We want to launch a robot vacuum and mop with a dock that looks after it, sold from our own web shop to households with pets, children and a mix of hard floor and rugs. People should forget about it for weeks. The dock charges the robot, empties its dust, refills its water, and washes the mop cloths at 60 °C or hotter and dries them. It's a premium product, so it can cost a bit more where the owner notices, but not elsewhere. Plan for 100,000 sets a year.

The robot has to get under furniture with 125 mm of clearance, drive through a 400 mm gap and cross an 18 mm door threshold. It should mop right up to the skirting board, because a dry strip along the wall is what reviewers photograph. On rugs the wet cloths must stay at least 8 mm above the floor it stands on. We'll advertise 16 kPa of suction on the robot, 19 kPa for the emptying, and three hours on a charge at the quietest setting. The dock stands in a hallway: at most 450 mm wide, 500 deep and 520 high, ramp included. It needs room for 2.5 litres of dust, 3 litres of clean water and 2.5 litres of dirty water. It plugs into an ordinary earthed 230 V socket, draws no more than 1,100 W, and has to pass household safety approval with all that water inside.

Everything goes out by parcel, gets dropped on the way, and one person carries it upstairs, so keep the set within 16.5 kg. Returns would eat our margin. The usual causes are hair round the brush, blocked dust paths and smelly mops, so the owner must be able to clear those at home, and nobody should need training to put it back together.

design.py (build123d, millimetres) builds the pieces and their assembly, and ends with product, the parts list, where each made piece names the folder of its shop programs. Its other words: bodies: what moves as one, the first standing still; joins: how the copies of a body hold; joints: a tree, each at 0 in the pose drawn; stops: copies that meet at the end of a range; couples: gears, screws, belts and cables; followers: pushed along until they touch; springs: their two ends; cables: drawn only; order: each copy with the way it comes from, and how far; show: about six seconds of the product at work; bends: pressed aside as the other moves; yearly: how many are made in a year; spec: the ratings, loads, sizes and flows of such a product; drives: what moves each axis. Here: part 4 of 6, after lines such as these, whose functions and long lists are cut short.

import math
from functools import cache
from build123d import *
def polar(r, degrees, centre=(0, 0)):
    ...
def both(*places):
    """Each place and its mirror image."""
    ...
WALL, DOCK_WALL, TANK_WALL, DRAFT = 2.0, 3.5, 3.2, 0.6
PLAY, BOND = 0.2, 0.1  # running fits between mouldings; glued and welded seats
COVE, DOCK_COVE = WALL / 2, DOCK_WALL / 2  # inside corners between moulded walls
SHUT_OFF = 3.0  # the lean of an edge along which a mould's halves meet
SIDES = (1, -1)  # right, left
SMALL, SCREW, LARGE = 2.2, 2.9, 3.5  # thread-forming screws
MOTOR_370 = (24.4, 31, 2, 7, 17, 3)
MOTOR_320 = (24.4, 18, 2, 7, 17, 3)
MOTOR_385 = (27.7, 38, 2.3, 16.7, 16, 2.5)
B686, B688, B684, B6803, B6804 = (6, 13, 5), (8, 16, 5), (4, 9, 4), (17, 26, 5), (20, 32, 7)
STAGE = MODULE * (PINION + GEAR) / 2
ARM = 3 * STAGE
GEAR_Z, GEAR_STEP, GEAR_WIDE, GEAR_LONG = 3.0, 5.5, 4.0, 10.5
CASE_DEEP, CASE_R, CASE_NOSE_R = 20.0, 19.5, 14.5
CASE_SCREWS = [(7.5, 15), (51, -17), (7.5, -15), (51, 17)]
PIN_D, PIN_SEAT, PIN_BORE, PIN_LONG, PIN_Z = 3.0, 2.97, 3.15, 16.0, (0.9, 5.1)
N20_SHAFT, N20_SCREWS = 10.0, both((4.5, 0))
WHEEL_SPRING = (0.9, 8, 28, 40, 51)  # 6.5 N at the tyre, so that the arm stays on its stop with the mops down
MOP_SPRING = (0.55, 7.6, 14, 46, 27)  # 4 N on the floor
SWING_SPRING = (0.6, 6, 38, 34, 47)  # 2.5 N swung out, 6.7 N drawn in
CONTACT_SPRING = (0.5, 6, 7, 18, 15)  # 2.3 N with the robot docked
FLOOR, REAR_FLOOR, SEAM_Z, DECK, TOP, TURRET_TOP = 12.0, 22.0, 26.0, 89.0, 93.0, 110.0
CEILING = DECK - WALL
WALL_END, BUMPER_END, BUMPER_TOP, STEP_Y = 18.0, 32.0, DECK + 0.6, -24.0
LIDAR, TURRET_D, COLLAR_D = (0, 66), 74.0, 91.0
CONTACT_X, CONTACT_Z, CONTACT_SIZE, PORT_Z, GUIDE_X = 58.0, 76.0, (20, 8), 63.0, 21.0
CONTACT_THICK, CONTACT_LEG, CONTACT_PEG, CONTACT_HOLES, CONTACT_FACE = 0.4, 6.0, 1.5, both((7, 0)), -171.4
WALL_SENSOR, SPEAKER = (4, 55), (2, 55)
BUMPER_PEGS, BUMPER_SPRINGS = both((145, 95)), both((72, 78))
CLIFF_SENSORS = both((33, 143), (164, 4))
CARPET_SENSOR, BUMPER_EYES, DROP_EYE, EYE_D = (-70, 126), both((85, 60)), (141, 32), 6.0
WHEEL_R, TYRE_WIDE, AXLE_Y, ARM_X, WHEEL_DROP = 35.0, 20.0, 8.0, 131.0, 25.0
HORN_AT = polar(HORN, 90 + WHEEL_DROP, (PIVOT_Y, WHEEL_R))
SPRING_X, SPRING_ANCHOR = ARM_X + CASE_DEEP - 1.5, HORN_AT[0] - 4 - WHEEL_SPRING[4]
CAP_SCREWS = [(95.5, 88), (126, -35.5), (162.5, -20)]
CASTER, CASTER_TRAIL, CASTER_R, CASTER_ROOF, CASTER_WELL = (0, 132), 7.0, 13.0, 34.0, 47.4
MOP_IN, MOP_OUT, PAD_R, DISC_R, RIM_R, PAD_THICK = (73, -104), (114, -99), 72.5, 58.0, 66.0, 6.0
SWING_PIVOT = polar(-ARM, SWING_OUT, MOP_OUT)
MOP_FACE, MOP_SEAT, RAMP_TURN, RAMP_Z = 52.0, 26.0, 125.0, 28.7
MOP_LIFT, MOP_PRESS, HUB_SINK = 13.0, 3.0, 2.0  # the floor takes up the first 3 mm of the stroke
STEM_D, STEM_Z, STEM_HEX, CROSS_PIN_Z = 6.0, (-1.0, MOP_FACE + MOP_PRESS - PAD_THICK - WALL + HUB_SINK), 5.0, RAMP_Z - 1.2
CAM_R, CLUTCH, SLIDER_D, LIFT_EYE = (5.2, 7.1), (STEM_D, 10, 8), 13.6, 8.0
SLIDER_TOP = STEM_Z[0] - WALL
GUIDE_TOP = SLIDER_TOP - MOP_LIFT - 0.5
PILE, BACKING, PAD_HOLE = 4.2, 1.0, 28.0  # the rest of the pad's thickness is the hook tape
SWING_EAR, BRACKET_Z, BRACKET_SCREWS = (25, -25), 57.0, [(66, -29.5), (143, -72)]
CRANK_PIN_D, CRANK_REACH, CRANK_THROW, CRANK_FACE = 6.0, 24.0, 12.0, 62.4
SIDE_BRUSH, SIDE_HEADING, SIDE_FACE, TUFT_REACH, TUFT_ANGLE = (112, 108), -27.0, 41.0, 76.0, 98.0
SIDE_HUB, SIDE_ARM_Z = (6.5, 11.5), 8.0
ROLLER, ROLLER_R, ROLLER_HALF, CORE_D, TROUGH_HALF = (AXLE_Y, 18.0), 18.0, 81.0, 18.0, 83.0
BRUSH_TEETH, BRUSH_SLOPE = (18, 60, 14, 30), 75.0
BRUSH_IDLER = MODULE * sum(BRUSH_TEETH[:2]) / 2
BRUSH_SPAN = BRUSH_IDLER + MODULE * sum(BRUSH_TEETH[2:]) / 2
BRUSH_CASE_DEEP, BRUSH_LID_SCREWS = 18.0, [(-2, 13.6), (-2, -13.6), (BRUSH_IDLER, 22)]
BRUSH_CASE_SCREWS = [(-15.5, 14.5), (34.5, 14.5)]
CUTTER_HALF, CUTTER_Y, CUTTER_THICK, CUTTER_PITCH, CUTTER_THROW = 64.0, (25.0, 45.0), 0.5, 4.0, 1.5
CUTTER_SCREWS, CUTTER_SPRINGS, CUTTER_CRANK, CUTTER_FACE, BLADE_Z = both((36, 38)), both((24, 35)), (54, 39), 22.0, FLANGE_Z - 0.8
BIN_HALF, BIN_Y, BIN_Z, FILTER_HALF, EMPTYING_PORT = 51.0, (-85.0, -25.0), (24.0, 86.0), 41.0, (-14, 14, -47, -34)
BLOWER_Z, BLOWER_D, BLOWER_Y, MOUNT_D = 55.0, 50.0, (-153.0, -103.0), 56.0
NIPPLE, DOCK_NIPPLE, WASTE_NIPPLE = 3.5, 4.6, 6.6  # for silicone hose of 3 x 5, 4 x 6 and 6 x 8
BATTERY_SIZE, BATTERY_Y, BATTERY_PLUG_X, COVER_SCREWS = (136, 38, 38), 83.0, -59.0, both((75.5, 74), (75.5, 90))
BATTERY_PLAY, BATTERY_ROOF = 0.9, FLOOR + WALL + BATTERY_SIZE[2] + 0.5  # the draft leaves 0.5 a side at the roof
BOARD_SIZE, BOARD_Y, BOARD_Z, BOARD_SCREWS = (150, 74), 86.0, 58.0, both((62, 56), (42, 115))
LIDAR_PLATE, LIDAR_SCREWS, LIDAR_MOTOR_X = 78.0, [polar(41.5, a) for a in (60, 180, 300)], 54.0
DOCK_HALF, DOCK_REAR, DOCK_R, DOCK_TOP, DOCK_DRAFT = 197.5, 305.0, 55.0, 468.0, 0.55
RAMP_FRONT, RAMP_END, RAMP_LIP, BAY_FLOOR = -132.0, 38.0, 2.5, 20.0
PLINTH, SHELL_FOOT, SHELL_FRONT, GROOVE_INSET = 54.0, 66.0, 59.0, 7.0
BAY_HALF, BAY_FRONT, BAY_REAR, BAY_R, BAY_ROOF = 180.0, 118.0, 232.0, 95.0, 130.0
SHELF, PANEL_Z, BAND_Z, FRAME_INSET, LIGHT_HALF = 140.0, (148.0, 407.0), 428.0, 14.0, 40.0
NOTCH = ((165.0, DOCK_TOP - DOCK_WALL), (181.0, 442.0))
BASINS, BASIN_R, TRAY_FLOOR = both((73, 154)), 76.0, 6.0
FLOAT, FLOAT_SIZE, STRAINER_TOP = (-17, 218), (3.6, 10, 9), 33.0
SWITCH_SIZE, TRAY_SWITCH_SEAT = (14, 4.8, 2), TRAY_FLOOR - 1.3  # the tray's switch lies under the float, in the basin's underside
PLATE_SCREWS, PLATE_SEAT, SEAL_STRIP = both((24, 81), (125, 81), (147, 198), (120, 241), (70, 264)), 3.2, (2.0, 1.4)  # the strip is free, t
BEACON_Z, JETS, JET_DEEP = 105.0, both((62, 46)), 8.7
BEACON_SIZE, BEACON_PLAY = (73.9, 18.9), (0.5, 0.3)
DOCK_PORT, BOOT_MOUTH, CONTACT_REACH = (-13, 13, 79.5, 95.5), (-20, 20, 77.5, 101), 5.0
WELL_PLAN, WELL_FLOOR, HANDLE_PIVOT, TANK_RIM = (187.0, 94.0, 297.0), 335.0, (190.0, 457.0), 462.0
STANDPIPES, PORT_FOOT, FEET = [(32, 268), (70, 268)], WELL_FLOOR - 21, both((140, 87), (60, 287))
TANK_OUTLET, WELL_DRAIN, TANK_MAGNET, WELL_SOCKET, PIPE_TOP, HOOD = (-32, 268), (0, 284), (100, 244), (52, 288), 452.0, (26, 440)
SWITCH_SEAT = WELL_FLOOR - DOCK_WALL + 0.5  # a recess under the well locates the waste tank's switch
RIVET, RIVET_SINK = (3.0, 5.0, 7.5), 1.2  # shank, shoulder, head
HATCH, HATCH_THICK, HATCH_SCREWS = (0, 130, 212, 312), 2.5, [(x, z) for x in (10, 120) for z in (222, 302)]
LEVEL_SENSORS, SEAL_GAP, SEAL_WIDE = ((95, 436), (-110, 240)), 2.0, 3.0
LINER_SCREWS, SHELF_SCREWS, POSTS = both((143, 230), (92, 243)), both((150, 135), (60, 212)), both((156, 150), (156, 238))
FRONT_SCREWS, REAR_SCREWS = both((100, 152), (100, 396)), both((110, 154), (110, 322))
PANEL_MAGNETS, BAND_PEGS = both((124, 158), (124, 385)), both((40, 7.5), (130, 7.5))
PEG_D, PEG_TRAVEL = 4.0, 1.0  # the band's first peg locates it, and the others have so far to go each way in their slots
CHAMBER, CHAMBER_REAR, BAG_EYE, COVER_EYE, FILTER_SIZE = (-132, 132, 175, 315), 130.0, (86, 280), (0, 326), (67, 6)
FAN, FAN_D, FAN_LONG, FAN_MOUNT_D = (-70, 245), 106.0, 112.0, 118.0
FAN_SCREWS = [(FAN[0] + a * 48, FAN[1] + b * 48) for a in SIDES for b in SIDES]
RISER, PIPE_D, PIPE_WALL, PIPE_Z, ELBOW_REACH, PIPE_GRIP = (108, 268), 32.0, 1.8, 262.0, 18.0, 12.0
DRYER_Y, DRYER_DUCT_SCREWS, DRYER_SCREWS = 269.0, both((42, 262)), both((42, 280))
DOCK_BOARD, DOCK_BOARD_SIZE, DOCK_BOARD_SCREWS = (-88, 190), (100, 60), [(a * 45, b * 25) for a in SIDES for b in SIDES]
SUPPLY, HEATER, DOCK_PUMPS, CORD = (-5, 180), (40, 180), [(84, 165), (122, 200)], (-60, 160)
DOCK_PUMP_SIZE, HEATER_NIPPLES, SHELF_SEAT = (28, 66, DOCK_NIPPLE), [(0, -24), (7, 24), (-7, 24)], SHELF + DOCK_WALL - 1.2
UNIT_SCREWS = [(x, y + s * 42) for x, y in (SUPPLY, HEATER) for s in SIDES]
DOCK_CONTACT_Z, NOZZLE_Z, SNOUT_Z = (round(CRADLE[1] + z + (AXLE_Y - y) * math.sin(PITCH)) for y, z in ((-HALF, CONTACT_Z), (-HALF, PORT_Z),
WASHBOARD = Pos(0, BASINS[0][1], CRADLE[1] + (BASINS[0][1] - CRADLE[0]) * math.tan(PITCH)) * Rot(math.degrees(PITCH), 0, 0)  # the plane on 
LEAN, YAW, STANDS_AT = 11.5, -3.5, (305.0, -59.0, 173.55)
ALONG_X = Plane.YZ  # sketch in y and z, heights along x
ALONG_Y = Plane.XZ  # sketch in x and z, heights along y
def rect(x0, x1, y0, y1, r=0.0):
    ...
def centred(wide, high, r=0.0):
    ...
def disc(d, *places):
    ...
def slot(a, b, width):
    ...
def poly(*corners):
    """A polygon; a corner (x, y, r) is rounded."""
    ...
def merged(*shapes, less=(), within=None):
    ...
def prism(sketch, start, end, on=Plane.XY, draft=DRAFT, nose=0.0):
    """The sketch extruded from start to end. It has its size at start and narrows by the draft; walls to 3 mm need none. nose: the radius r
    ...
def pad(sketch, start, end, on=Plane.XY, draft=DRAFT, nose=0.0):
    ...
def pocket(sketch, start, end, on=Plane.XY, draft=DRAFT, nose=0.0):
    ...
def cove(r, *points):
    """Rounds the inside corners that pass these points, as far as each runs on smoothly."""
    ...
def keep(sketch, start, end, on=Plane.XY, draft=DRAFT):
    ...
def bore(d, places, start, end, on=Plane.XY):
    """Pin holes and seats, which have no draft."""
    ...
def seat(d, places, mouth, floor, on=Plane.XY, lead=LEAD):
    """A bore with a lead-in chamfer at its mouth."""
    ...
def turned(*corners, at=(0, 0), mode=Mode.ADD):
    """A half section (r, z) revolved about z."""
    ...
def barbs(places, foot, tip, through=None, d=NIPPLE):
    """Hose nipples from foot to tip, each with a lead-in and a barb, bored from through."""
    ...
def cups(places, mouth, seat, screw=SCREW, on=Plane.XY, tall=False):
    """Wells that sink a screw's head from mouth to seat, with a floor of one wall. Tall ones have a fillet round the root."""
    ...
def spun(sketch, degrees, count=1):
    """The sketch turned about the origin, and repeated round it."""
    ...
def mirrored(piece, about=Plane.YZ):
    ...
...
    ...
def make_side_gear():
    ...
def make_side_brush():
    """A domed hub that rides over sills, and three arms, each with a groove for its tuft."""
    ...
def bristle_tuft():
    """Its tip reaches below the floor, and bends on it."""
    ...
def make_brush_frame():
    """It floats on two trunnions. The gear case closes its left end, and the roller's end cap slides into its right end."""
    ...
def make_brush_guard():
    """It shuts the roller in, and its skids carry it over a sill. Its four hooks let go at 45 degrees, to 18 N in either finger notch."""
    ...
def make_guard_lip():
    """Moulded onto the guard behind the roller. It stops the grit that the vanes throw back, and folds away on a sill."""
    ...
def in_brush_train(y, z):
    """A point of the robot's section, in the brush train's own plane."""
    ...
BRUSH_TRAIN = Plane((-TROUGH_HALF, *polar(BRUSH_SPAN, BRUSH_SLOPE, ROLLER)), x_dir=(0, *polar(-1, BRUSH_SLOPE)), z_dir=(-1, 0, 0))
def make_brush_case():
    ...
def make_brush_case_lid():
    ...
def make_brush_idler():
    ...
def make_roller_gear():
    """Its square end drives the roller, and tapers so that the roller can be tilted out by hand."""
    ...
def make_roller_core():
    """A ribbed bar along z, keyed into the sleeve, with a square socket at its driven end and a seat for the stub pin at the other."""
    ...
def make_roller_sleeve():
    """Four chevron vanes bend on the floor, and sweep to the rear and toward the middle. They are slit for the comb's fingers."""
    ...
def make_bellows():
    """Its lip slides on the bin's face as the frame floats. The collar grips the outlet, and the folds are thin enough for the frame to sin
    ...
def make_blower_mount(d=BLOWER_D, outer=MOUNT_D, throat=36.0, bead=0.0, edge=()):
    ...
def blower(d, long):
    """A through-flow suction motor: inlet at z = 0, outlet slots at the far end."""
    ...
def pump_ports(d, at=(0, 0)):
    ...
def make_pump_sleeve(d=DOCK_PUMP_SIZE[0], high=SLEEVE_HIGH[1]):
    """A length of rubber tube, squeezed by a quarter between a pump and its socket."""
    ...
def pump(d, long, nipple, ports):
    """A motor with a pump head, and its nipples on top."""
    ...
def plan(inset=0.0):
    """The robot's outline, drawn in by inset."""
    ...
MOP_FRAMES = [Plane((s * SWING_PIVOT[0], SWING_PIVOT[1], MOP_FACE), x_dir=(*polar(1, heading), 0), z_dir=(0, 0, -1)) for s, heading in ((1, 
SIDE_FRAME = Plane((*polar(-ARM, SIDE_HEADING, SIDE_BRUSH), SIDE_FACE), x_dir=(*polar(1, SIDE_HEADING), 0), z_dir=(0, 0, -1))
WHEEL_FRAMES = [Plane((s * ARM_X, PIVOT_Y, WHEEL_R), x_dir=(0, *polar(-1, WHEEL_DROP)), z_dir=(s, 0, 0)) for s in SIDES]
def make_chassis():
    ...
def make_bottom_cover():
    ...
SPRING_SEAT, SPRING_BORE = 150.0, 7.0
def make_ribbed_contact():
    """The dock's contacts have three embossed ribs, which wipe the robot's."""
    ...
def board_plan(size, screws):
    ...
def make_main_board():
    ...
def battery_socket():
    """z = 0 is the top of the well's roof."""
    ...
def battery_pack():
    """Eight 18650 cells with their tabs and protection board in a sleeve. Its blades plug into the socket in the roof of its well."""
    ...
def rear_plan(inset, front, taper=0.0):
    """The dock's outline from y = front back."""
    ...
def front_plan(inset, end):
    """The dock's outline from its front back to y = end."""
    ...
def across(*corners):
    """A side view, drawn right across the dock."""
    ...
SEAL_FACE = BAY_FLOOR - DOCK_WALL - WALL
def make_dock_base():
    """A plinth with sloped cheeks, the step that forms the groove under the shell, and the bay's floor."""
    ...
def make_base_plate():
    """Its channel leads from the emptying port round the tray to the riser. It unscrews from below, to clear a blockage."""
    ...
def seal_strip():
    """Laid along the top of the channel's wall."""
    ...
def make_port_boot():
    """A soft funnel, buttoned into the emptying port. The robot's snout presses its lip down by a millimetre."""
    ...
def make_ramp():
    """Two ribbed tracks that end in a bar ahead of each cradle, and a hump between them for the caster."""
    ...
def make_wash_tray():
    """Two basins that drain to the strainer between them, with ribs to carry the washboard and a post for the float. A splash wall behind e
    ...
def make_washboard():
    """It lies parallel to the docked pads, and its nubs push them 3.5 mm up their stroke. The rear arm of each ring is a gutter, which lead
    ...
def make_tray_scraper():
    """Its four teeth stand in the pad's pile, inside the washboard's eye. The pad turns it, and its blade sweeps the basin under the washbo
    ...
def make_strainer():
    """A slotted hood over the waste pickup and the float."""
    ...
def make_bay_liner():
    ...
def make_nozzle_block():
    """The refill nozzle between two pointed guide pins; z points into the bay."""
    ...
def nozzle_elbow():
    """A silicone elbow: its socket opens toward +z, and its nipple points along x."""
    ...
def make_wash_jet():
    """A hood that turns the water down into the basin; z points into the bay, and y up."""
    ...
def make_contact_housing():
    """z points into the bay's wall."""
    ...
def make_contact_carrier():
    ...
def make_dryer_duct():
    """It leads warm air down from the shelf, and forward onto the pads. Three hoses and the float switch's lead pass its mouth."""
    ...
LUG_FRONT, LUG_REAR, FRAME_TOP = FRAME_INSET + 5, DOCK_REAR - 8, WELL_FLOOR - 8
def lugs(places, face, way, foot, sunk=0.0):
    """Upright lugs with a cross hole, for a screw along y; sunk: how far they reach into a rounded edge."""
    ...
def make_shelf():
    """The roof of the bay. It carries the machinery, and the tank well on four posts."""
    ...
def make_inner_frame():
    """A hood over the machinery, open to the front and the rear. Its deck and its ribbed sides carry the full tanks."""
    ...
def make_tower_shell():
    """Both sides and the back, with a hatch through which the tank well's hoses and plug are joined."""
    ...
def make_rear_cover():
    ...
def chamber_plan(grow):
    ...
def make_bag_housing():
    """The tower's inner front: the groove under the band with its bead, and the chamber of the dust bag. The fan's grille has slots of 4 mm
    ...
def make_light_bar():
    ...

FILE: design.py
def make_dock_panel():
    """It pulls off its magnets, for the bag."""
    t, end = DOCK_WALL, SHELL_FRONT - 6
    with BuildPart() as p:
        pad(merged(front_plan(0, end), less=[front_plan(t, 100)]), *PANEL_Z, draft=0)
        keep(rect(-250, 250, *PANEL_Z), end, -1, ALONG_Y, DOCK_DRAFT)
        pad(merged(*[rect(-150, 150, z - 0.8, z + 0.8) for z in (PANEL_Z[0] + 2, 340, 372, PANEL_Z[1] - 2)]), t - 0.5, t + 5, ALONG_Y)
        pad(merged(*[rect(x - 1, x + 1, PANEL_Z[0] + 2, PANEL_Z[1] - 2) for x in (-145, -105, -45, 45, 105, 145)], *[rect(-150, 150, z - 1, z + 1) for z in (195, 240, 285)]), t - 0.5, t + 4.2, ALONG_Y)
        pad(disc(14, *PANEL_MAGNETS), t - 0.5, FRAME_INSET - 0.05, ALONG_Y)
        bore(10.04, PANEL_MAGNETS, FRAME_INSET, FRAME_INSET - 3, ALONG_Y)
        pocket(disc(8.4, *PANEL_MAGNETS), FRAME_INSET - 3, t, ALONG_Y)
    return p.part


def make_top_band():
    top = DOCK_TOP - DOCK_WALL
    with BuildPart() as p:
        pad(front_plan(0, SHELL_FRONT), BAND_Z + 0.1, top)
        pocket(front_plan(DOCK_WALL, 100), BAND_Z, top - 2.5)
        pocket(front_plan(12, 100), top - 2.5, top)
        pad(disc(PEG_D, *BAND_PEGS), top, top + 2)
    return p.part


def make_chamber_cover():
    """A plug that the foam round it holds in, and that the fan's suction draws onto its flange. Its tab covers a switch."""
    with BuildPart() as p:
        pad(merged(chamber_plan(7), rect(-6, 6, CHAMBER[3], COVER_EYE[1] + 5, 2)), FRAME_INSET, FRAME_INSET - DOCK_WALL, ALONG_Y)
        pad(merged(chamber_plan(-SEAL_GAP), less=[chamber_plan(-SEAL_GAP - 1.8)]), FRAME_INSET, FRAME_INSET + 10, ALONG_Y)
        pad(merged(*[rect(-129, 129, z - 0.8, z + 0.8) for z in (210, 245, 280)], *[rect(x - 0.8, x + 0.8, 178, 312) for x in (-66, 0, 66)]), FRAME_INSET, FRAME_INSET + 9, ALONG_Y)
        pad(rect(-25, 25, 299, 301.4), FRAME_INSET - DOCK_WALL, DOCK_WALL + 0.6, ALONG_Y)
    return p.part


def gasket(outer, inner, thick):
    with BuildPart() as p:
        pad(merged(outer, less=[inner]), 0, thick)
    return p.part


def make_chamber_gasket():
    return gasket(chamber_plan(SEAL_WIDE - SEAL_GAP), chamber_plan(-SEAL_GAP), 4)


def make_motor_filter():
    """Open-cell foam over the fan's grille, held between its ribs."""
    with BuildPart() as p:
        pad(disc(FILTER_SIZE[0]), 0, FILTER_SIZE[1], draft=0)
    return p.part


def dust_bag():
    """Three litres of nonwoven, on a card collar."""
    inlet = (RISER[0], PIPE_Z)
    with BuildPart() as p:
        pad(chamber_plan(-4), 26, CHAMBER_REAR - 14, ALONG_Y, 0)
        pocket(chamber_plan(-5), 27, CHAMBER_REAR - 15, ALONG_Y, 0)
        pad(rect(inlet[0] - 26, inlet[0] + 19, inlet[1] - 22, inlet[1] + 22, 4), CHAMBER_REAR - 14, CHAMBER_REAR - 11, ALONG_Y)
        bore(PIPE_D - 1, [inlet], CHAMBER_REAR - 16, CHAMBER_REAR - 10, ALONG_Y)
    return p.part


def make_fan_housing():
    """Along z from the chamber's back wall. Its shroud leads the exhaust to the vents, and has a notch for the fan's cable."""
    deep, t, end = FAN_LONG + 8, DOCK_WALL, DOCK_REAR - CHAMBER_REAR - 2 * DOCK_WALL - 2
    ears = [(x - FAN[0], z - FAN[1]) for x, z in FAN_SCREWS]
    with BuildPart() as p:
        pad(disc(FAN_MOUNT_D + 2.2 + 2 * t), 0, deep + t)
        pad(merged(*[slot((0, 0), e, 12) for e in ears]), 0, t)
        pocket(disc(FAN_MOUNT_D + 1.4), 0, deep, nose=DOCK_COVE)
        pad(disc(FAN_MOUNT_D + 6.4), deep + t, end)
        pocket(disc(FAN_MOUNT_D - 0.5), end, deep + t, nose=DOCK_COVE)
        pocket(spun(rect(40, 70, -9.5, 9.5), 22), end, deep + t)
        pocket(merged(*[slot((x, -math.sqrt(36**2 - x * x)), (x, math.sqrt(36**2 - x * x)), 4) for x in range(-28, 29, 8)]), deep, deep + t)
        bore(LARGE + 0.4, ears, 0, t)
    return p.part


def make_fan_mount():
    """The housing presses its bead flat, which seals the fan to the chamber."""
    return make_blower_mount(FAN_D, FAN_MOUNT_D, 76.0, 0.8, edge=[DOCK_COVE])


RISER_LONG, PIPE_LONG = PIPE_Z - ELBOW_REACH - BAY_FLOOR, RISER[1] - ELBOW_REACH - CHAMBER_REAR - DOCK_WALL


def make_riser():
    return ring(PIPE_D - 2 * PIPE_WALL, PIPE_D, RISER_LONG)


def make_bag_pipe():
    return ring(PIPE_D - 2 * PIPE_WALL, PIPE_D, PIPE_LONG)


def make_pipe_sleeve():
    """The pipes pull out of it, for cleaning."""
    return make_pump_sleeve(PIPE_D, PIPE_GRIP)


def elbow():
    """A solvent-weld elbow for 32 mm pipe: one socket down, one toward -y."""
    with BuildPart() as p:
        for d, r, reach, mode in ((PIPE_D + 5, 19, ELBOW_REACH + 14, Mode.ADD), (PIPE_D - 2 * PIPE_WALL, 15, ELBOW_REACH, Mode.SUBTRACT)):
            Sphere(r, mode=mode)
            add(prism(disc(d), 0, -reach, draft=0), mode=mode)
            add(prism(disc(d - 0.2), 0, -reach, ALONG_Y, 0), mode=mode)
        bore(PIPE_D + 0.1, [(0, 0)], -ELBOW_REACH, -40)
        bore(PIPE_D + 0.1, [(0, 0)], -ELBOW_REACH, -40, ALONG_Y)
    return p.part


def screwed_unit(wide, long, high, reach):
    """A bought unit on a foot with two screw holes."""
    with BuildPart() as p:
        pad(rect(-wide / 2, wide / 2, -long / 2, long / 2, 2), 0, high, draft=0)
        pad(slot((0, -reach), (0, reach), 10), 0, WALL)
        bore(LARGE + 0.4, [(0, s * reach) for s in SIDES], 0, WALL)
    return p.part


def water_heater():
    """One inlet, and an outlet for each jet."""
    with BuildPart() as p:
        add(screwed_unit(36, 72, 60, 42))
        barbs(HEATER_NIPPLES, 60, 67, 56, DOCK_NIPPLE)
    return p.part


def hose_clip():
    with BuildPart() as p:
        pad(merged(disc(DOCK_NIPPLE + 1.1), rect(-0.9, 0.9, -4.6, 0), less=[disc(DOCK_NIPPLE - 0.1), rect(-0.3, 0.3, -5, 0)]), 0, 3)
    return p.part


def dryer():
    """A fan on a PTC heater, shut above against drips. It draws from the rear and blows down."""
    with BuildPart() as p:
        pad(rect(-34, 34, DRYER_Y - 17, DRYER_Y + 17, 3), 0, 26, draft=0)
        pad(slot(*DRYER_SCREWS, 10), 0, WALL)
        for end, low in ((11, 0), (18, 12)):
            pocket(merged(*[rect(x - 2.5, x + 2.5, DRYER_Y - 11, DRYER_Y + end) for x in range(-24, 25, 8)]), low, 23, draft=0)
        bore(LARGE + 0.4, DRYER_SCREWS, 0, WALL)
    return p.part


def make_dock_board():
    return board_plan(DOCK_BOARD_SIZE, DOCK_BOARD_SCREWS)


def grommet(bore_d, waist, flange, grip, barb):
    """A rubber bush: its flange on z = 0, and its barb behind a wall of this grip."""
    with BuildPart() as p:
        turned((bore_d / 2, -grip - 3), (waist / 2 - 0.6, -grip - 3), (waist / 2 + barb, -grip), (waist / 2, -grip + 0.01), (waist / 2, 0), (flange / 2, 0), (flange / 2, 1), (bore_d / 2, 1))
    return p.part


# ---------------------------------------------------------------- the dock: tanks


def well_plan(grow):
    x, y0, y1 = WELL_PLAN[0] + grow, WELL_PLAN[1] - grow, WELL_PLAN[2] + grow
    return poly((-x, y0, 36 + grow), (x, y0, 36 + grow), (x, y1, 46 + grow), (-x, y1, 46 + grow))


TANK_PORTS, TANK_FOOT = [*STANDPIPES, TANK_OUTLET], WELL_FLOOR + 1
TANK_FLOOR = TANK_FOOT + TANK_WALL


def well_lug_cores():
    return merged(*[rect(x - 2.2, x + 2.2, z + 4, DOCK_TOP - DOCK_WALL - 1.5, 1) for x, z in FRONT_SCREWS[2:]])


def dock_top(end):
    """The side view of the dock's top, from where it steps down to y = end."""
    front, rear = NOTCH
    return [(front[0] + 2, DOCK_TOP), (rear[0] + 2, rear[1] + DOCK_WALL), (end, rear[1] + DOCK_WALL)]


def make_tank_well():
    """The dock's top, which steps down at the rear for the tanks' handles. Each spigot seats in a cup with a hose nipple, and a pin in the clean tank's cup opens its valve. Spills drain to the wash tray."""
    t, (front, rear), upper = DOCK_WALL, NOTCH, dock_top(310)
    with BuildPart() as p:
        pad(well_plan(t), DOCK_TOP, WELL_FLOOR - t, draft=DOCK_DRAFT, nose=DOCK_COVE + t)
        outline = merged(front_plan(0.3, SHELL_FRONT), rear_plan(0.1, SHELL_FRONT - 1, 2.3))
        add(prism(outline, rear[1], DOCK_TOP, draft=0) & across((-5, DOCK_TOP), *upper, (310, rear[1]), rear, front, (-5, front[1])))
        add(across(*upper, (310, DOCK_TOP + 1), (front[0] + 2, DOCK_TOP + 1)), mode=Mode.SUBTRACT)
        cove(DOCK_COVE, (0, WELL_PLAN[1] - t, front[1]), (0, WELL_PLAN[2] + t, rear[1]), *both((WELL_PLAN[0] + t, (front[0] + rear[0]) / 2, (front[1] + rear[1]) / 2)))
        pocket(well_plan(0), DOCK_TOP, WELL_FLOOR, draft=DOCK_DRAFT, nose=DOCK_COVE)
        pad(rect(-1.6, 1.6, WELL_PLAN[1], WELL_DRAIN[1] - 6), WELL_FLOOR, WELL_FLOOR + 30)
        cove(DOCK_COVE, *both((1.6, HANDLE_PIVOT[0], WELL_FLOOR)))
        pad(merged(*[rect(x - 0.9, x + 0.9, 15, WELL_PLAN[1] - 1) for x in (-130, -60, 0, 60, 130)]), DOCK_TOP - t, DOCK_TOP - 15)
        slots = [slot((x - PEG_TRAVEL, y), (x + PEG_TRAVEL, y), PEG_D + 2 * PLAY) for x, y in BAND_PEGS[1:]]
        pocket(merged(disc(PEG_D + PLAY, BAND_PEGS[0]), *slots), DOCK_TOP - t, DOCK_TOP - 0.9)
        cups(POSTS, WELL_FLOOR, FRAME_TOP + WALL, LARGE)
        pad(disc(21, *TANK_PORTS), WELL_FLOOR - 1, WELL_FLOOR - 12)
        pocket(disc(16.1, *TANK_PORTS), WELL_FLOOR, WELL_FLOOR - 9.5)
        barbs(STANDPIPES[:1], WELL_FLOOR - 12, PORT_FOOT, WELL_FLOOR - 9.5, WASTE_NIPPLE)
        barbs([STANDPIPES[1], TANK_OUTLET], WELL_FLOOR - 12, PORT_FOOT, WELL_FLOOR - 9.5, DOCK_NIPPLE)
        barbs([WELL_DRAIN], WELL_FLOOR - t, WELL_FLOOR - 13, WELL_FLOOR, DOCK_NIPPLE)
        pocket(centred(14.6, 5.4, 1).moved(Pos(*TANK_MAGNET)), WELL_FLOOR - t, SWITCH_SEAT)
        pad(disc(2, (TANK_OUTLET[0] + 2.7, TANK_OUTLET[1])), WELL_FLOOR - 9.5, WELL_FLOOR - 1.5)
        for x, z in FRONT_SCREWS[2:]:
            pad(rect(x - 5, x + 5, LUG_FRONT - 0.8, LUG_FRONT + 12), DOCK_TOP - t, z - 4.5)
        pocket(well_lug_cores(), LUG_FRONT - 2, LUG_FRONT + 8.5, ALONG_Y)
        pocket(disc(0.8 * LARGE, *FRONT_SCREWS[2:]), LUG_FRONT - 2, LUG_FRONT + 12, ALONG_Y)
        lugs(REAR_SCREWS[2:], LUG_REAR, -1, WELL_FLOOR - t, DOCK_COVE)
    return p.part


def dock_tank_plan(grow):
    """The right-hand tank."""
    x0, x1, y0, y1 = 4.2 - grow, WELL_PLAN[0] - 0.5 + grow, WELL_PLAN[1] + 0.5 - grow, WELL_PLAN[2] - 0.5 + grow
    return poly((x0, y0, max(7 + grow, 1)), (x1, y0, 35.5 + grow), (x1, y1, 45.5 + grow), (x0, y1, max(7 + grow, 1)))


@cache
def tank_tub():
    with BuildPart() as p:
        pad(dock_tank_plan(0), TANK_RIM, TANK_FOOT, nose=1.5 * TANK_WALL)
        pocket(dock_tank_plan(-TANK_WALL), TANK_RIM, TANK_FLOOR, nose=TANK_WALL / 2)
        bore(RIVET[0], [HANDLE_PIVOT], 0, 9, ALONG_X)
        bore(RIVET[0], [HANDLE_PIVOT], WELL_PLAN[0] - 6, WELL_PLAN[0], ALONG_X)
    return p.part


def standpipes(places, grow=0.0):
    return prism(disc(15 + grow, *places), TANK_FLOOR, PIPE_TOP, draft=0.5)


def make_waste_tank():
    """The water comes in by one standpipe, and the air is drawn from the other. Their spigots seat in the well's rubber ports, and a magnet tells the dock that the tank is there."""
    with BuildPart() as p:
        add(tank_tub())
        add(standpipes(STANDPIPES))
        pad(disc(13, *STANDPIPES), TANK_FOOT, TANK_FOOT - 7)
        pocket(disc(10.6, *STANDPIPES), TANK_FOOT - 7, PIPE_TOP, draft=0.5)
        bore(6 + BOND / 2, [TANK_MAGNET], TANK_FOOT, TANK_FOOT + 2)
    return p.part


def float_valve():
    """A cage on the air pipe's mouth. Rising water or foam lifts its float, which shuts the pipe."""
    with BuildPart() as p:
        pad(disc(24, STANDPIPES[1]), PIPE_TOP - 24, PIPE_TOP + 9, draft=0)
        add(standpipes(STANDPIPES[1:], -0.2), mode=Mode.SUBTRACT)
        bore(16, STANDPIPES[1:], PIPE_TOP - 24, PIPE_TOP - 10)
        bore(8, STANDPIPES[1:], PIPE_TOP, PIPE_TOP + 6)
        pocket(spun(rect(0, 13, -2, 2), 90, 2).moved(Pos(*STANDPIPES[1])), PIPE_TOP + 2, PIPE_TOP + 6, draft=0)
    return p.part


def tank_vent():
    return prism(rect(-25, -19, WELL_PLAN[2] - 6, WELL_PLAN[2]), TANK_RIM, TANK_RIM - 4, draft=SHUT_OFF)


def make_clean_tank():
    """It empties through a valve in its floor. A notch in the rear rim is its vent and its overflow."""
    with BuildPart() as p:
        add(mirrored(tank_tub()))
        pad(disc(13, TANK_OUTLET), TANK_FOOT, TANK_FOOT - 7)
        seat(10.6, [TANK_OUTLET], TANK_FLOOR, TANK_FOOT - 7)
        add(tank_vent(), mode=Mode.SUBTRACT)
    return p.part


def tank_valve():
    """Its sprung poppet shuts as the tank is lifted off the well's pin."""
    with BuildPart() as p:
        turned((4.2, -10.2), (5.1, -10.2), (5.38, -9.6), (5.38, 0), (7, 0), (7, 4), (0, 4), (0, -5.6), (4.2, -5.6))
    return p.part


@cache
def tank_lid():
    """It rests on the tank's rim, and the foam round its skirt seals and holds it. Ahead of the handle it reaches to the dock's middle, and that step stops the raised handle."""
    with BuildPart() as p:
        pad(merged(dock_tank_plan(0), rect(0.4, 30, WELL_PLAN[1] + 0.5, HANDLE_PIVOT[0] - 11.1, 1)), DOCK_TOP - TANK_WALL, DOCK_TOP)
        pad(merged(dock_tank_plan(0), less=[dock_tank_plan(-2.4)]), DOCK_TOP - TANK_WALL, TANK_RIM)
        pad(merged(dock_tank_plan(0.05 - TANK_WALL - SEAL_GAP), less=[dock_tank_plan(-TANK_WALL - SEAL_GAP - 1.8)]), DOCK_TOP - TANK_WALL, TANK_RIM - 5)
    return p.part


def make_waste_lid():
    """A hood over the inlet pipe turns the water down, away from the air pipe."""
    with BuildPart() as p:
        add(tank_lid())
        pad(merged(disc(HOOD[0], STANDPIPES[0]), less=[disc(HOOD[0] - 2 * WALL, STANDPIPES[0])]), DOCK_TOP - TANK_WALL, HOOD[1])
    return p.part


def make_clean_lid():
    return mirrored(tank_lid())


def make_tank_gasket():
    return gasket(dock_tank_plan(SEAL_WIDE - SEAL_GAP - TANK_WALL), dock_tank_plan(-SEAL_GAP - TANK_WALL), 3)


LEG_FACES = (0.5, WELL_PLAN[0] + 3.2)


@cache
def make_waste_handle():
    """A bail that folds flat round the tank's rear. Its bar is a channel 6.6 deep, which a full tank stresses to 14 MPa."""
    y, z = HANDLE_PIVOT
    outer, inner = (lambda grow: dock_tank_plan(grow).moved(Pos(0, 4.6))), (lambda grow: dock_tank_plan(grow).moved(Pos(0, 1.4)))
    with BuildPart() as p:
        half = merged(outer(3.7), less=[inner(0.3)])
        pad(half, z, z + 11)
        pad(half, z, z - 11)
        keep(merged(disc(21.9, HANDLE_PIVOT), rect(y, 320, z - 12, z + 12)), -5, 200, ALONG_X, 0)
        pocket(merged(outer(2), less=[inner(2)], within=rect(5, 182, 270, 320)), z - 11, z + 8.5)
        bore(RIVET[1] + PLAY, [HANDLE_PIVOT], -5, 200, ALONG_X)
        for x, way in zip(LEG_FACES, SIDES):
            bore(RIVET[2] + 0.5, [HANDLE_PIVOT], x - way, x + way * RIVET_SINK, ALONG_X)
    return p.part


def make_clean_handle():
    return mirrored(make_waste_handle())


def handle_rivet():
    """Its shoulder stands on the tank's wall at z = 0, and its shank is upset inside."""
    shank, shoulder, head = (d / 2 for d in RIVET)
    with BuildPart() as p:
        turned((0, -TANK_WALL - 0.8), (2, -TANK_WALL - 0.8), (2.3, -TANK_WALL), (shank, -TANK_WALL), (shank, 0), (shoulder, 0), (shoulder, 2.7), (head, 2.7), (head, 3.7), (0, 3.7))
    return p.part


def mains_plug():
    with BuildPart() as p:
        pad(poly((-18, 0, 3), (18, 0, 3), (18, 20, 6), (6, 42, 2), (-6, 42, 2), (-18, 20, 6)), 0, 14, draft=0)
        pad(disc(4.8, *both((9.5, 7))), 0, -19, ALONG_Y, 0)
    return p.part

# ---------------------------------------------------------------- sensors and fittings


def windowed(window, case, deep, mouth=0.0):
    """Its window stands on z = 0 and is bonded into a wall; its case lies behind."""
    with BuildPart() as p:
        pad(window, 0, WALL)
        pad(case, 0, -deep, draft=0)
        if mouth:
            seat(mouth, [(0, 0)], WALL, WALL - deep, lead=1.1)
    return p.part


def speaker():
    """Its adhesive ring lies on the left wall."""
    with BuildPart() as p:
        pad(disc(24, SPEAKER), -175, -167, ALONG_X, 0)
        pad(disc(12, SPEAKER), -167, -163, ALONG_X, 0)
        bore(20, [SPEAKER], -175, -170, ALONG_X)
        keep(plan(WALL), SEAM_Z, CEILING)
    return p.part


def coupler_coil():
    with BuildPart() as p:
        pad(disc(14), 0, 10, draft=0)
        bore(6.2, [(0, 0)], 10, 2)
    return p.part


def rubber_foot():
    with BuildPart() as p:
        turned((0, -3), (5.05, -3), (6, 0), (0, 0))
    return p.part


# ---------------------------------------------------------------- places

FLIP = Rot(0, 180, 0)
DOCK = Location()
ROBOT = Pos(*STANDS_AT) * Rot(0, 0, YAW) * Rot(90 - LEAN, 0, 0)
TRAINS = [ROBOT * frame.location for frame in (*WHEEL_FRAMES, *MOP_FRAMES, SIDE_FRAME)]
OUTPUTS = [train * Pos(ARM, 0) for train in TRAINS]
AXLES, MOPS = OUTPUTS[:2], OUTPUTS[2:4]
DISCS = [mop * Pos(0, 0, MOP_FACE + MOP_PRESS) * Rot(180, 0, 0) for mop in MOPS]
BRUSH = ROBOT * BRUSH_TRAIN.location
ROLLER_AXIS = BRUSH * Pos(BRUSH_SPAN, 0, -TROUGH_HALF)
SWIVEL, TURRET, HUB = ROBOT * Pos(*CASTER), ROBOT * Pos(*LIDAR), ROBOT * Pos(*SIDE_BRUSH)
CASTER_AXLE = SWIVEL * Pos(0, -CASTER_TRAIL, CASTER_R) * Rot(0, 90, 0)
SPINNER = TURRET * Pos(LIDAR_MOTOR_X, 0, LIDAR_PLATE)
SWINGER, CUTTER = ROBOT * Pos(*CRANK, CRANK_FACE), ROBOT * Pos(*CUTTER_CRANK, CUTTER_FACE)


def upright(frame, places, z):
    return [frame * Pos(*place[:2], z) for place in places]


def inverted(frame, places, z):
    return [place * FLIP for place in upright(frame, places, z)]


def facing(frame, origin, toward, x_dir=(1, 0, 0)):
    return frame * Plane(origin, x_dir=x_dir, z_dir=toward).location


def along_y(frame, places, y, way):
    """Places (x, z) on a cross plane, with their z axis along y."""
    return [facing(frame, (x, y, z), (0, way, 0)) for x, z in places]


def bay_wall(z):
    """Where the bay's drafted rear wall lies at the height z."""
    return BAY_REAR - (z - BAY_FLOOR) * math.tan(math.radians(DOCK_DRAFT))


BLOWER = facing(ROBOT, (0, BLOWER_Y[1], BLOWER_Z), (0, -1, 0))
FAN_AXIS = facing(DOCK, (FAN[0], CHAMBER_REAR + DOCK_WALL, FAN[1]), (0, 1, 0))
CARRIERS = along_y(DOCK, both((CONTACT_X, DOCK_CONTACT_Z)), bay_wall(DOCK_CONTACT_Z + 8.5) - CONTACT_REACH, 1)
NOZZLE = along_y(DOCK, [(0, NOZZLE_Z)], bay_wall(NOZZLE_Z - 7) + DOCK_WALL, -1)[0]
SCRAPERS = [Pos(*basin, TRAY_FLOOR + WALL) * Rot(0, 0, angle) for basin, angle in zip(BASINS, (200, -20))]
WHEEL_SPRINGS = along_y(ROBOT, both((SPRING_X, HORN_AT[1])), SPRING_ANCHOR, 1)
MOP_SPRINGS = [mop * Pos(0, 0, SLIDER_TOP - MOP_SPRING[4]) for mop in MOPS]
INLET = ROBOT * Pos(0, BIN_Y[1] - WALL, BIN_Z[1]) * Rot(90 - DRAFT, 0, 0) * Pos(0, -BIN_Z[1])
SWING_SPRINGS = [facing(ROBOT, (*polar(1.6, SWING_PULL, SWING_PEG), 36), (*polar(1, SWING_PULL), 0), (0, 0, 1))]
BUMPER_SEATS = along_y(ROBOT, BUMPER_SPRINGS, SPRING_SEAT, 1)
BLADE_SEATS = upright(ROBOT, CUTTER_SPRINGS, BLADE_Z + CUTTER_THICK)
WELL_FRONT = WELL_PLAN[1] - DOCK_WALL + (DOCK_TOP - LEVEL_SENSORS[0][1]) * math.tan(math.radians(DOCK_DRAFT))
LEVEL_SEATS = [Pos(LEVEL_SENSORS[0][0], WELL_FRONT, LEVEL_SENSORS[0][1]) * Rot(90 + DOCK_DRAFT, 0, 0), Pos(*LEVEL_SENSORS[1], WELL_FLOOR - DOCK_WALL) * FLIP]
DOCK_BOARD_POSTS = [(x + DOCK_BOARD[0], y + DOCK_BOARD[1]) for x, y in DOCK_BOARD_SCREWS]
WASHING, SUCKING = ([(*port, SHELF + DOCK_WALL + DOCK_PUMP_SIZE[1] + 7) for port in pump_ports(DOCK_PUMP_SIZE[0], at)] for at in DOCK_PUMPS)
HEATING = [(HEATER[0] + x, HEATER[1] + y, SHELF + DOCK_WALL + 75) for x, y in HEATER_NIPPLES]
RIVETS = [facing(DOCK, (s * (x + way * 3.75), *HANDLE_PIVOT), (-s * way, 0, 0), (0, 1, 0)) for s in SIDES for x, way in zip(LEG_FACES, SIDES)]
PLUG = Pos(CORD[0], DOCK_REAR + 110, 0) * Rot(0, 0, 180)

if __name__ == "__main__":
    short_screw, case_screw = tapping_screw(SMALL, 6.5), tapping_screw(SMALL, 9.5)
    screw, shelf_screw, dock_screw = tapping_screw(SCREW, 9.5), tapping_screw(LARGE, 9.5), tapping_screw(LARGE, 13)
    magnet, panel_magnet, eye = dowel(6, 2, 0.15), dowel(10, 3, 0.2), dowel(EYE_D, 8)
    motor_holes = lambda size: [(0, s * size[4] / 2) for s in SIDES]
    shelf_top = SHELF + DOCK_WALL
    assembly = Compound(children=[
        DOCK * make_dock_base(),  # Dock base-1
        DOCK * make_base_plate(),  # Base plate-1
        Pos(0, 0, SEAL_FACE - SEAL_STRIP[1]) * seal_strip(),  # Duct seal-1
        *[place * screw for place in inverted(DOCK, PLATE_SCREWS, PLATE_SEAT)],  # Plate screw
        *[place * rubber_foot() for place in upright(DOCK, FEET, 3)],  # Foot
        DOCK * make_ramp(),  # Ramp-1
        DOCK * make_port_boot(),  # Port boot-1
        DOCK * make_wash_tray(),  # Wash tray-1
        WASHBOARD * make_washboard(),  # Washboard-1
        Pos(*FLOAT, TRAY_FLOOR + WALL) * ring(*FLOAT_SIZE),  # Float-1
        *[place * FLIP * unit(*SWITCH_SIZE) for place in (Pos(*FLOAT, TRAY_SWITCH_SEAT), Pos(*TANK_MAGNET, SWITCH_SEAT))],  # Hall switch
        *[place * make_tray_scraper() for place in SCRAPERS],  # Tray scraper
        *[place * Pos(0, 0, 8.2) * ring(2.7, 6, 0.5) for place in SCRAPERS],  # Scraper washer
        *[place * Pos(0, 0, 8.7) * short_screw for place in SCRAPERS],  # Scraper screw
        DOCK * make_strainer(),  # Strainer-1
        DOCK * make_bay_liner(),  # Bay liner-1
        NOZZLE * make_nozzle_block(),  # Nozzle block-1
        NOZZLE * Pos(0, 0, -12) * nozzle_elbow(),  # Nozzle elbow-1
        *[place * make_wash_jet() for place in along_y(DOCK, JETS, bay_wall(JETS[0][1] + 6), -1)],  # Wash jet
        along_y(DOCK, [(0, BEACON_Z)], bay_wall(BEACON_Z - 11) + DOCK_WALL, -1)[0] * windowed(centred(*BEACON_SIZE, 3), centred(78, 22, 3), 9),  # Beacon-1
        *[place * make_contact_housing() for place in CARRIERS],  # Contact housing
        *[place * make_contact_carrier() for place in CARRIERS],  # Contact carrier
        *[place * coil(CONTACT_SPRING) for place in CARRIERS],  # Contact spring
        *[place * Pos(0, 0, CONTACT_SPRING[4] + WALL) * ring(2.7, 6, 0.5) for place in CARRIERS],  # Carrier washer
        *[place * Pos(0, 0, CONTACT_SPRING[4] + WALL + 0.5) * short_screw for place in CARRIERS],  # Carrier screw
        *[place * Pos(0, 0, -WALL - CONTACT_LEG) * make_ribbed_contact() for place in CARRIERS],  # Ribbed contact
        DOCK * make_dryer_duct(),  # Dryer duct-1
        *[place * dock_screw for place in upright(DOCK, LINER_SCREWS + DRYER_DUCT_SCREWS, BAY_FLOOR + DOCK_WALL)],  # Base screw
        Pos(*RISER, BAY_FLOOR) * make_riser(),  # Riser-1
        Pos(*RISER, PIPE_Z) * elbow(),  # Elbow-1
        facing(DOCK, (RISER[0], CHAMBER_REAR + DOCK_WALL, PIPE_Z), (0, 1, 0)) * make_bag_pipe(),  # Bag pipe-1
        *[place * make_pipe_sleeve() for place in (Pos(*RISER, BAY_FLOOR), *along_y(DOCK, [(RISER[0], PIPE_Z)], CHAMBER_REAR + DOCK_WALL, 1))],  # Pipe sleeve
        DOCK * make_shelf(),  # Shelf-1
        *[place * shelf_screw for place in upright(DOCK, SHELF_SCREWS, SHELF_SEAT)],  # Shelf screw
        Pos(*SUPPLY, shelf_top + 8) * screwed_unit(46, 72, 38, 42),  # Power unit-1
        Pos(*HEATER, shelf_top + 8) * water_heater(),  # Water heater-1
        Pos(0, 0, shelf_top + 8) * dryer(),  # Dryer-1
        *[place * shelf_screw for place in upright(DOCK, UNIT_SCREWS + DRYER_SCREWS, shelf_top + 8 + WALL)],  # Unit screw
        Pos(*DOCK_PUMPS[0], shelf_top) * pump(*DOCK_PUMP_SIZE, 3),  # Wash pump-1
        Pos(*DOCK_PUMPS[1], shelf_top) * pump(*DOCK_PUMP_SIZE, 2),  # Air pump-1
        *[place * make_pump_sleeve() for place in upright(DOCK, DOCK_PUMPS, shelf_top)],  # Pump sleeve
        *[Pos(x, y, z - 6.8) * hose_clip() for x, y, z in WASHING + HEATING],  # Hose clip
        Pos(*DOCK_BOARD, shelf_top + 7) * make_dock_board(),  # Dock board-1
        *[place * screw for place in upright(DOCK, DOCK_BOARD_POSTS, shelf_top + 8.6)],  # Dock board screw
        DOCK * make_inner_frame(),  # Inner frame-1
        DOCK * make_bag_housing(),  # Bag housing-1
        DOCK * make_light_bar(),  # Light bar-1
        facing(DOCK, (0, FRAME_INSET + DOCK_WALL + 1.5, PANEL_Z[1] + 2.6), (0, 1, 0)) * unit(2 * LIGHT_HALF, 6, 2),  # Light strip-1
        FAN_AXIS * make_fan_housing(),  # Fan housing-1
        FAN_AXIS * Pos(0, 0, 4) * blower(FAN_D, FAN_LONG),  # Emptying fan-1
        *[FAN_AXIS * place * make_fan_mount() for place in (Pos(0, 0, 4), Pos(0, 0, FAN_LONG + 4) * FLIP)],  # Fan mount
        *[place * dock_screw for place in along_y(DOCK, FAN_SCREWS, CHAMBER_REAR + 2 * DOCK_WALL, 1)],  # Fan screw
        DOCK * dust_bag(),  # Dust bag-1
        along_y(DOCK, [FAN], CHAMBER_REAR, -1)[0] * make_motor_filter(),  # Motor filter-1
        *[place * eye for at, y in ((BAG_EYE, CHAMBER_REAR - 1), (COVER_EYE, FRAME_INSET + 0.5)) for place in along_y(DOCK, [at], y, 1)],  # Chamber switch
        ALONG_Y.offset(-FRAME_INSET - 4).location * make_chamber_gasket(),  # Chamber gasket-1
        DOCK * make_chamber_cover(),  # Chamber cover-1
        DOCK * make_tank_well(),  # Tank well-1
        *[place * ring(LARGE + 0.1, 7.2, 1) for place in upright(DOCK, POSTS, FRAME_TOP + WALL)],  # Post washer
        *[place * dock_screw for place in upright(DOCK, POSTS, FRAME_TOP + WALL + 1)],  # Post screw
        *[place * grommet(12.4, 15.9, 20, 5.5, 0) for place in upright(DOCK, TANK_PORTS, WELL_FLOOR)],  # Tank port
        *[place * unit(20, 12, 4) for place in LEVEL_SEATS],  # Level sensor
        Pos(*WELL_SOCKET, WELL_FLOOR - DOCK_WALL) * FLIP * unit(14, 6, 8),  # Well socket-1
        DOCK * make_top_band(),  # Top band-1
        DOCK * make_tower_shell(),  # Tower shell-1
        *[place * dock_screw for place in along_y(DOCK, FRONT_SCREWS, FRAME_INSET, -1)],  # Front screw
        *[place * dock_screw for place in along_y(DOCK, REAR_SCREWS, LUG_REAR + DOCK_WALL, 1)],  # Rear screw
        DOCK * make_rear_cover(),  # Rear cover-1
        *[place * screw for place in along_y(DOCK, HATCH_SCREWS, DOCK_REAR, 1)],  # Hatch screw
        along_y(DOCK, [CORD], DOCK_REAR, 1)[0] * grommet(6.4, 12.2, 16, DOCK_WALL, 0.8),  # Cord bush-1
        PLUG * mains_plug(),  # Mains plug-1
        DOCK * make_dock_panel(),  # Dock panel-1
        *[place * panel_magnet for way in SIDES for place in along_y(DOCK, PANEL_MAGNETS, FRAME_INSET, way)],  # Panel magnet
        DOCK * make_waste_tank(),  # Waste tank-1
        DOCK * float_valve(),  # Float valve-1
        Pos(*TANK_MAGNET, TANK_FOOT) * magnet,  # Tank magnet-1
        DOCK * make_waste_lid(),  # Waste lid-1
        DOCK * make_waste_handle(),  # Waste handle-1
        DOCK * make_clean_tank(),  # Clean tank-1
        Pos(*TANK_OUTLET, TANK_FLOOR) * tank_valve(),  # Tank valve-1
        DOCK * make_clean_lid(),  # Clean lid-1
        DOCK * make_clean_handle(),  # Clean handle-1
        *[place * make_tank_gasket() for place in (Pos(0, 0, TANK_RIM - 2.95), Pos(0, 0, TANK_RIM + 0.05) * FLIP)],  # Tank gasket
        *[place * handle_rivet() for place in RIVETS],  # Handle rivet

        ROBOT * make_chassis(),  # Chassis-1
        ROBOT * Pos(0, BATTERY_Y, FLOOR + WALL) * battery_pack(),  # Battery-1
        ROBOT * Pos(BATTERY_PLUG_X, BATTERY_Y, BATTERY_ROOF + WALL) * battery_socket(),  # Battery socket-1
        ROBOT * make_bottom_cover(),  # Bottom cover-1
        *[place * short_screw for place in inverted(ROBOT, COVER_SCREWS, FLOOR)],  # Cover screw
        *[place * windowed(centred(5 - BOND, 8 - BOND, 1), centred(8, 10, 1), 10) for c in CLIFF_SENSORS for place in inverted(ROBOT, [c], WALL + (FLOOR if c[1] > WALL_END else REAR_FLOOR))],  # Cliff sensor
        ROBOT * Pos(*CARPET_SENSOR, FLOOR + WALL) * FLIP * windowed(disc(10 - BOND), disc(14), 9),  # Carpet sensor-1
        ROBOT * Pos(0, BOARD_Y, BOARD_Z) * make_main_board(),  # Main board-1
        *[place * screw for place in upright(ROBOT, BOARD_SCREWS, BOARD_Z + 1.6)],  # Board screw

        *[train * motor_can(MOTOR_370) for train in TRAINS[:4]],  # Drive motor
        *[train * motor_shaft(MOTOR_370) for train in TRAINS[:4]],  # Drive motor shaft
        TRAINS[4] * motor_can(MOTOR_320),  # Side motor-1
        TRAINS[4] * motor_shaft(MOTOR_320),  # Side motor shaft-1
        *[place * pan_screw(3, 5, 5.6, 2.4) for train in TRAINS for place in upright(train, motor_holes(MOTOR_370), WALL)],  # Motor screw
        *[train * Pos(0, 0, GEAR_Z - 0.4) * make_pinion() for train in TRAINS],  # Pinion
        *[train * Pos((k + 1) * STAGE, 0, GEAR_Z + k * GEAR_STEP) * make_gear() for train in TRAINS for k in (0, 1)],  # Gear
        *[train * Pos((k + 1) * STAGE, 0, PIN_Z[k]) * dowel(PIN_D, PIN_LONG) for train in TRAINS for k in (0, 1)],  # Gear pin
        *[train * Pos(*c, CASE_DEEP + WALL * (2 if n > 2 and k < 2 else 1)) * case_screw for n, train in enumerate(TRAINS) for k, c in enumerate(CASE_SCREWS)],  # Case screw

        TRAINS[0] * make_right_wheel_arm(),  # Right wheel arm-1
        TRAINS[1] * make_left_wheel_arm(),  # Left wheel arm-1
        *[train * make_wheel_arm_lid() for train in TRAINS[:2]],  # Wheel arm lid
        *[axle * make_axle_gear() for axle in AXLES],  # Axle gear
        *[axle * make_axle() for axle in AXLES],  # Axle
        *[axle * make_wheel() for axle in AXLES],  # Wheel
        *[axle * make_tyre() for axle in AXLES],  # Tyre
        *[axle * Pos(0, 0, -4) * bearing(B686)[0] for axle in AXLES],  # Axle bearing inner
        *[axle * Pos(0, 0, -4) * bearing(B686)[1] for axle in AXLES],  # Axle bearing outer
        ROBOT * make_right_wheel_cap(),  # Right wheel cap-1
        ROBOT * make_left_wheel_cap(),  # Left wheel cap-1
        *[place * screw for place in upright(ROBOT, both(*CAP_SCREWS), WHEEL_R + WALL)],  # Cap screw
        *[place * coil(WHEEL_SPRING) for place in WHEEL_SPRINGS],  # Wheel spring
        *[place * eye for place in upright(ROBOT, both(DROP_EYE), WHEEL_R + CASE_R + 0.5)],  # Drop sensor
        SWIVEL * make_caster_fork(),  # Caster fork-1
        SWIVEL * make_caster_stem(),  # Caster stem-1
        SWIVEL * Pos(0, 0, CLIP_Z + CLIP_CORD / 2) * o_ring(4, CLIP_CORD),  # Caster clip-1
        CASTER_AXLE * make_caster_pin(),  # Caster pin-1
        CASTER_AXLE * make_caster_wheel(),  # Caster wheel-1

        *[train * make_mop_case() for train in TRAINS[2:4]],  # Mop case
        TRAINS[2] * make_mop_lid(swings=True),  # Swing lid-1
        TRAINS[3] * make_mop_lid(),  # Mop lid-1
        MOPS[0] * make_right_lift_sleeve(),  # Right lift sleeve-1
        MOPS[1] * make_left_lift_sleeve(),  # Left lift sleeve-1
        *[mop * Pos(0, 0, MOP_SEAT - B6803[2]) * bearing(B6803)[0] for mop in MOPS],  # Mop bearing inner
        *[mop * Pos(0, 0, MOP_SEAT - B6803[2]) * bearing(B6803)[1] for mop in MOPS],  # Mop bearing outer
        *[mop * make_mop_stem() for mop in MOPS],  # Mop stem
        *[facing(mop, (-7, 0, CROSS_PIN_Z), (1, 0, 0), (0, -1, 0)) * spring_pin(2, 14) for mop in MOPS],  # Cross pin
        *[mop * Pos(0, 0, SLIDER_TOP - 0.3) * dowel(4, 2, 0.15) for mop in MOPS],  # Lift magnet
        *[mop * make_lift_slider() for mop in MOPS],  # Lift slider
        *[mop * Pos(0, 0, STEM_Z[0]) * ring(CLUTCH[0] + 0.04, *CLUTCH[1:]) for mop in MOPS],  # Lift clutch
        *[place * coil(MOP_SPRING) for place in MOP_SPRINGS],  # Mop spring
        *[mop * Pos(0, LIFT_EYE, GUIDE_TOP - WALL) * FLIP * unit(6, 4, 4) for mop in MOPS],  # Lift sensor
        *[place * make_mop_disc() for place in DISCS],  # Mop disc
        *[place * Pos(0, 0, PAD_THICK - HUB_SINK) * magnet for place in DISCS],  # Disc magnet
        DISCS[0] * make_disc_rim(),  # Swinging rim-1
        DISCS[1] * make_disc_rim(),  # Disc rim-1
        *[place * make_mop_pad() for place in DISCS],  # Mop pad
        *[place * Pos(0, 0, PILE) * make_pad_backing() for place in DISCS],  # Pad backing
        *[place * Pos(0, 0, PILE + BACKING) * make_hook_tape() for place in DISCS],  # Hook tape
        ROBOT * Pos(*SWING_PIVOT, REAR_FLOOR + 1) * dowel(4, 8, 0.4),  # Swing pin-1

        SWING_SPRINGS[0] * coil(SWING_SPRING),  # Swing spring-1
        ROBOT * make_swing_bracket(),  # Swing bracket-1
        *[place * screw for place in upright(ROBOT, BRACKET_SCREWS, BRACKET_Z + WALL)],  # Bracket screw
        ROBOT * Pos(*CRANK) * Rot(0, 0, CRANK_ANGLE) * make_swing_crank(),  # Swing crank-1
        *[place * dowel(4, 4) for place in upright(ROBOT, SWING_EYES, BRACKET_Z + WALL)],  # Swing sensor
        *[place * pan_screw(1.6, 4, 3.2, 1.3) for face in (SWINGER, CUTTER) for place in inverted(face, N20_SCREWS, -WALL)],  # Gear motor screw
        SWINGER * FLIP * gear_motor(),  # Swing motor-1
        SWINGER * Rot(0, 0, CRANK_ANGLE) * FLIP * gear_motor_shaft(),  # Swing motor shaft-1

        TRAINS[4] * make_side_case(),  # Side case-1
        TRAINS[4] * make_side_lid(),  # Side lid-1
        OUTPUTS[4] * Pos(0, 0, PIN_Z[1]) * dowel(PIN_D, PIN_LONG),  # Side pin-1
        OUTPUTS[4] * make_side_gear(),  # Side gear-1
        HUB * make_side_brush(),  # Side brush-1
        *[HUB * Rot(0, 0, TUFT_ANGLE + 120 * k) * bristle_tuft() for k in range(3)],  # Tuft
        HUB * Pos(0, 0, SIDE_HUB[0]) * FLIP * case_screw,  # Hub screw-1

        ROBOT * make_brush_frame(),  # Brush frame-1
        ROBOT * make_brush_guard(),  # Brush guard-1
        ROBOT * make_guard_lip(),  # Guard lip-1
        ROBOT * make_bellows(),  # Bellows-1
        BRUSH * make_brush_case(),  # Brush case-1
        BRUSH * make_brush_case_lid(),  # Brush case lid-1
        *[place * short_screw for place in upright(BRUSH, [in_brush_train(*c) for c in BRUSH_CASE_SCREWS], WALL)],  # Brush case screw
        *[place * case_screw for place in upright(BRUSH, BRUSH_LID_SCREWS, BRUSH_CASE_DEEP + WALL)],  # Brush lid screw
        BRUSH * motor_can(MOTOR_385),  # Brush motor-1
        BRUSH * motor_shaft(MOTOR_385),  # Brush motor shaft-1
        *[place * pan_screw(2.5, 5, 5, 2.1) for place in upright(BRUSH, motor_holes(MOTOR_385), WALL)],  # Brush motor screw
        BRUSH * Pos(0, 0, 12.3) * make_pinion(BRUSH_TEETH[0], MOTOR_385[2]),  # Brush pinion-1
        BRUSH * Pos(BRUSH_IDLER, 0) * make_brush_idler(),  # Brush idler-1
        BRUSH * Pos(BRUSH_IDLER, 0, 3) * dowel(PIN_D, PIN_LONG),  # Idler pin-1
        BRUSH * Pos(BRUSH_SPAN, 0) * make_roller_gear(),  # Roller gear-1
        BRUSH * Pos(BRUSH_SPAN, 0, 1) * bearing(B688)[0],  # Roller bearing inner-1
        BRUSH * Pos(BRUSH_SPAN, 0, 1) * bearing(B688)[1],  # Roller bearing outer-1
        ROLLER_AXIS * make_roller_core(),  # Roller core-1
        ROLLER_AXIS * make_roller_sleeve(),  # Roller sleeve-1
        ROLLER_AXIS * Pos(0, 0, -ROLLER_HALF - 8) * dowel(4, 18, 0.4),  # Stub pin-1
        ROLLER_AXIS * Pos(0, 0, -89.8) * bearing(B684)[0],  # Stub bearing inner-1
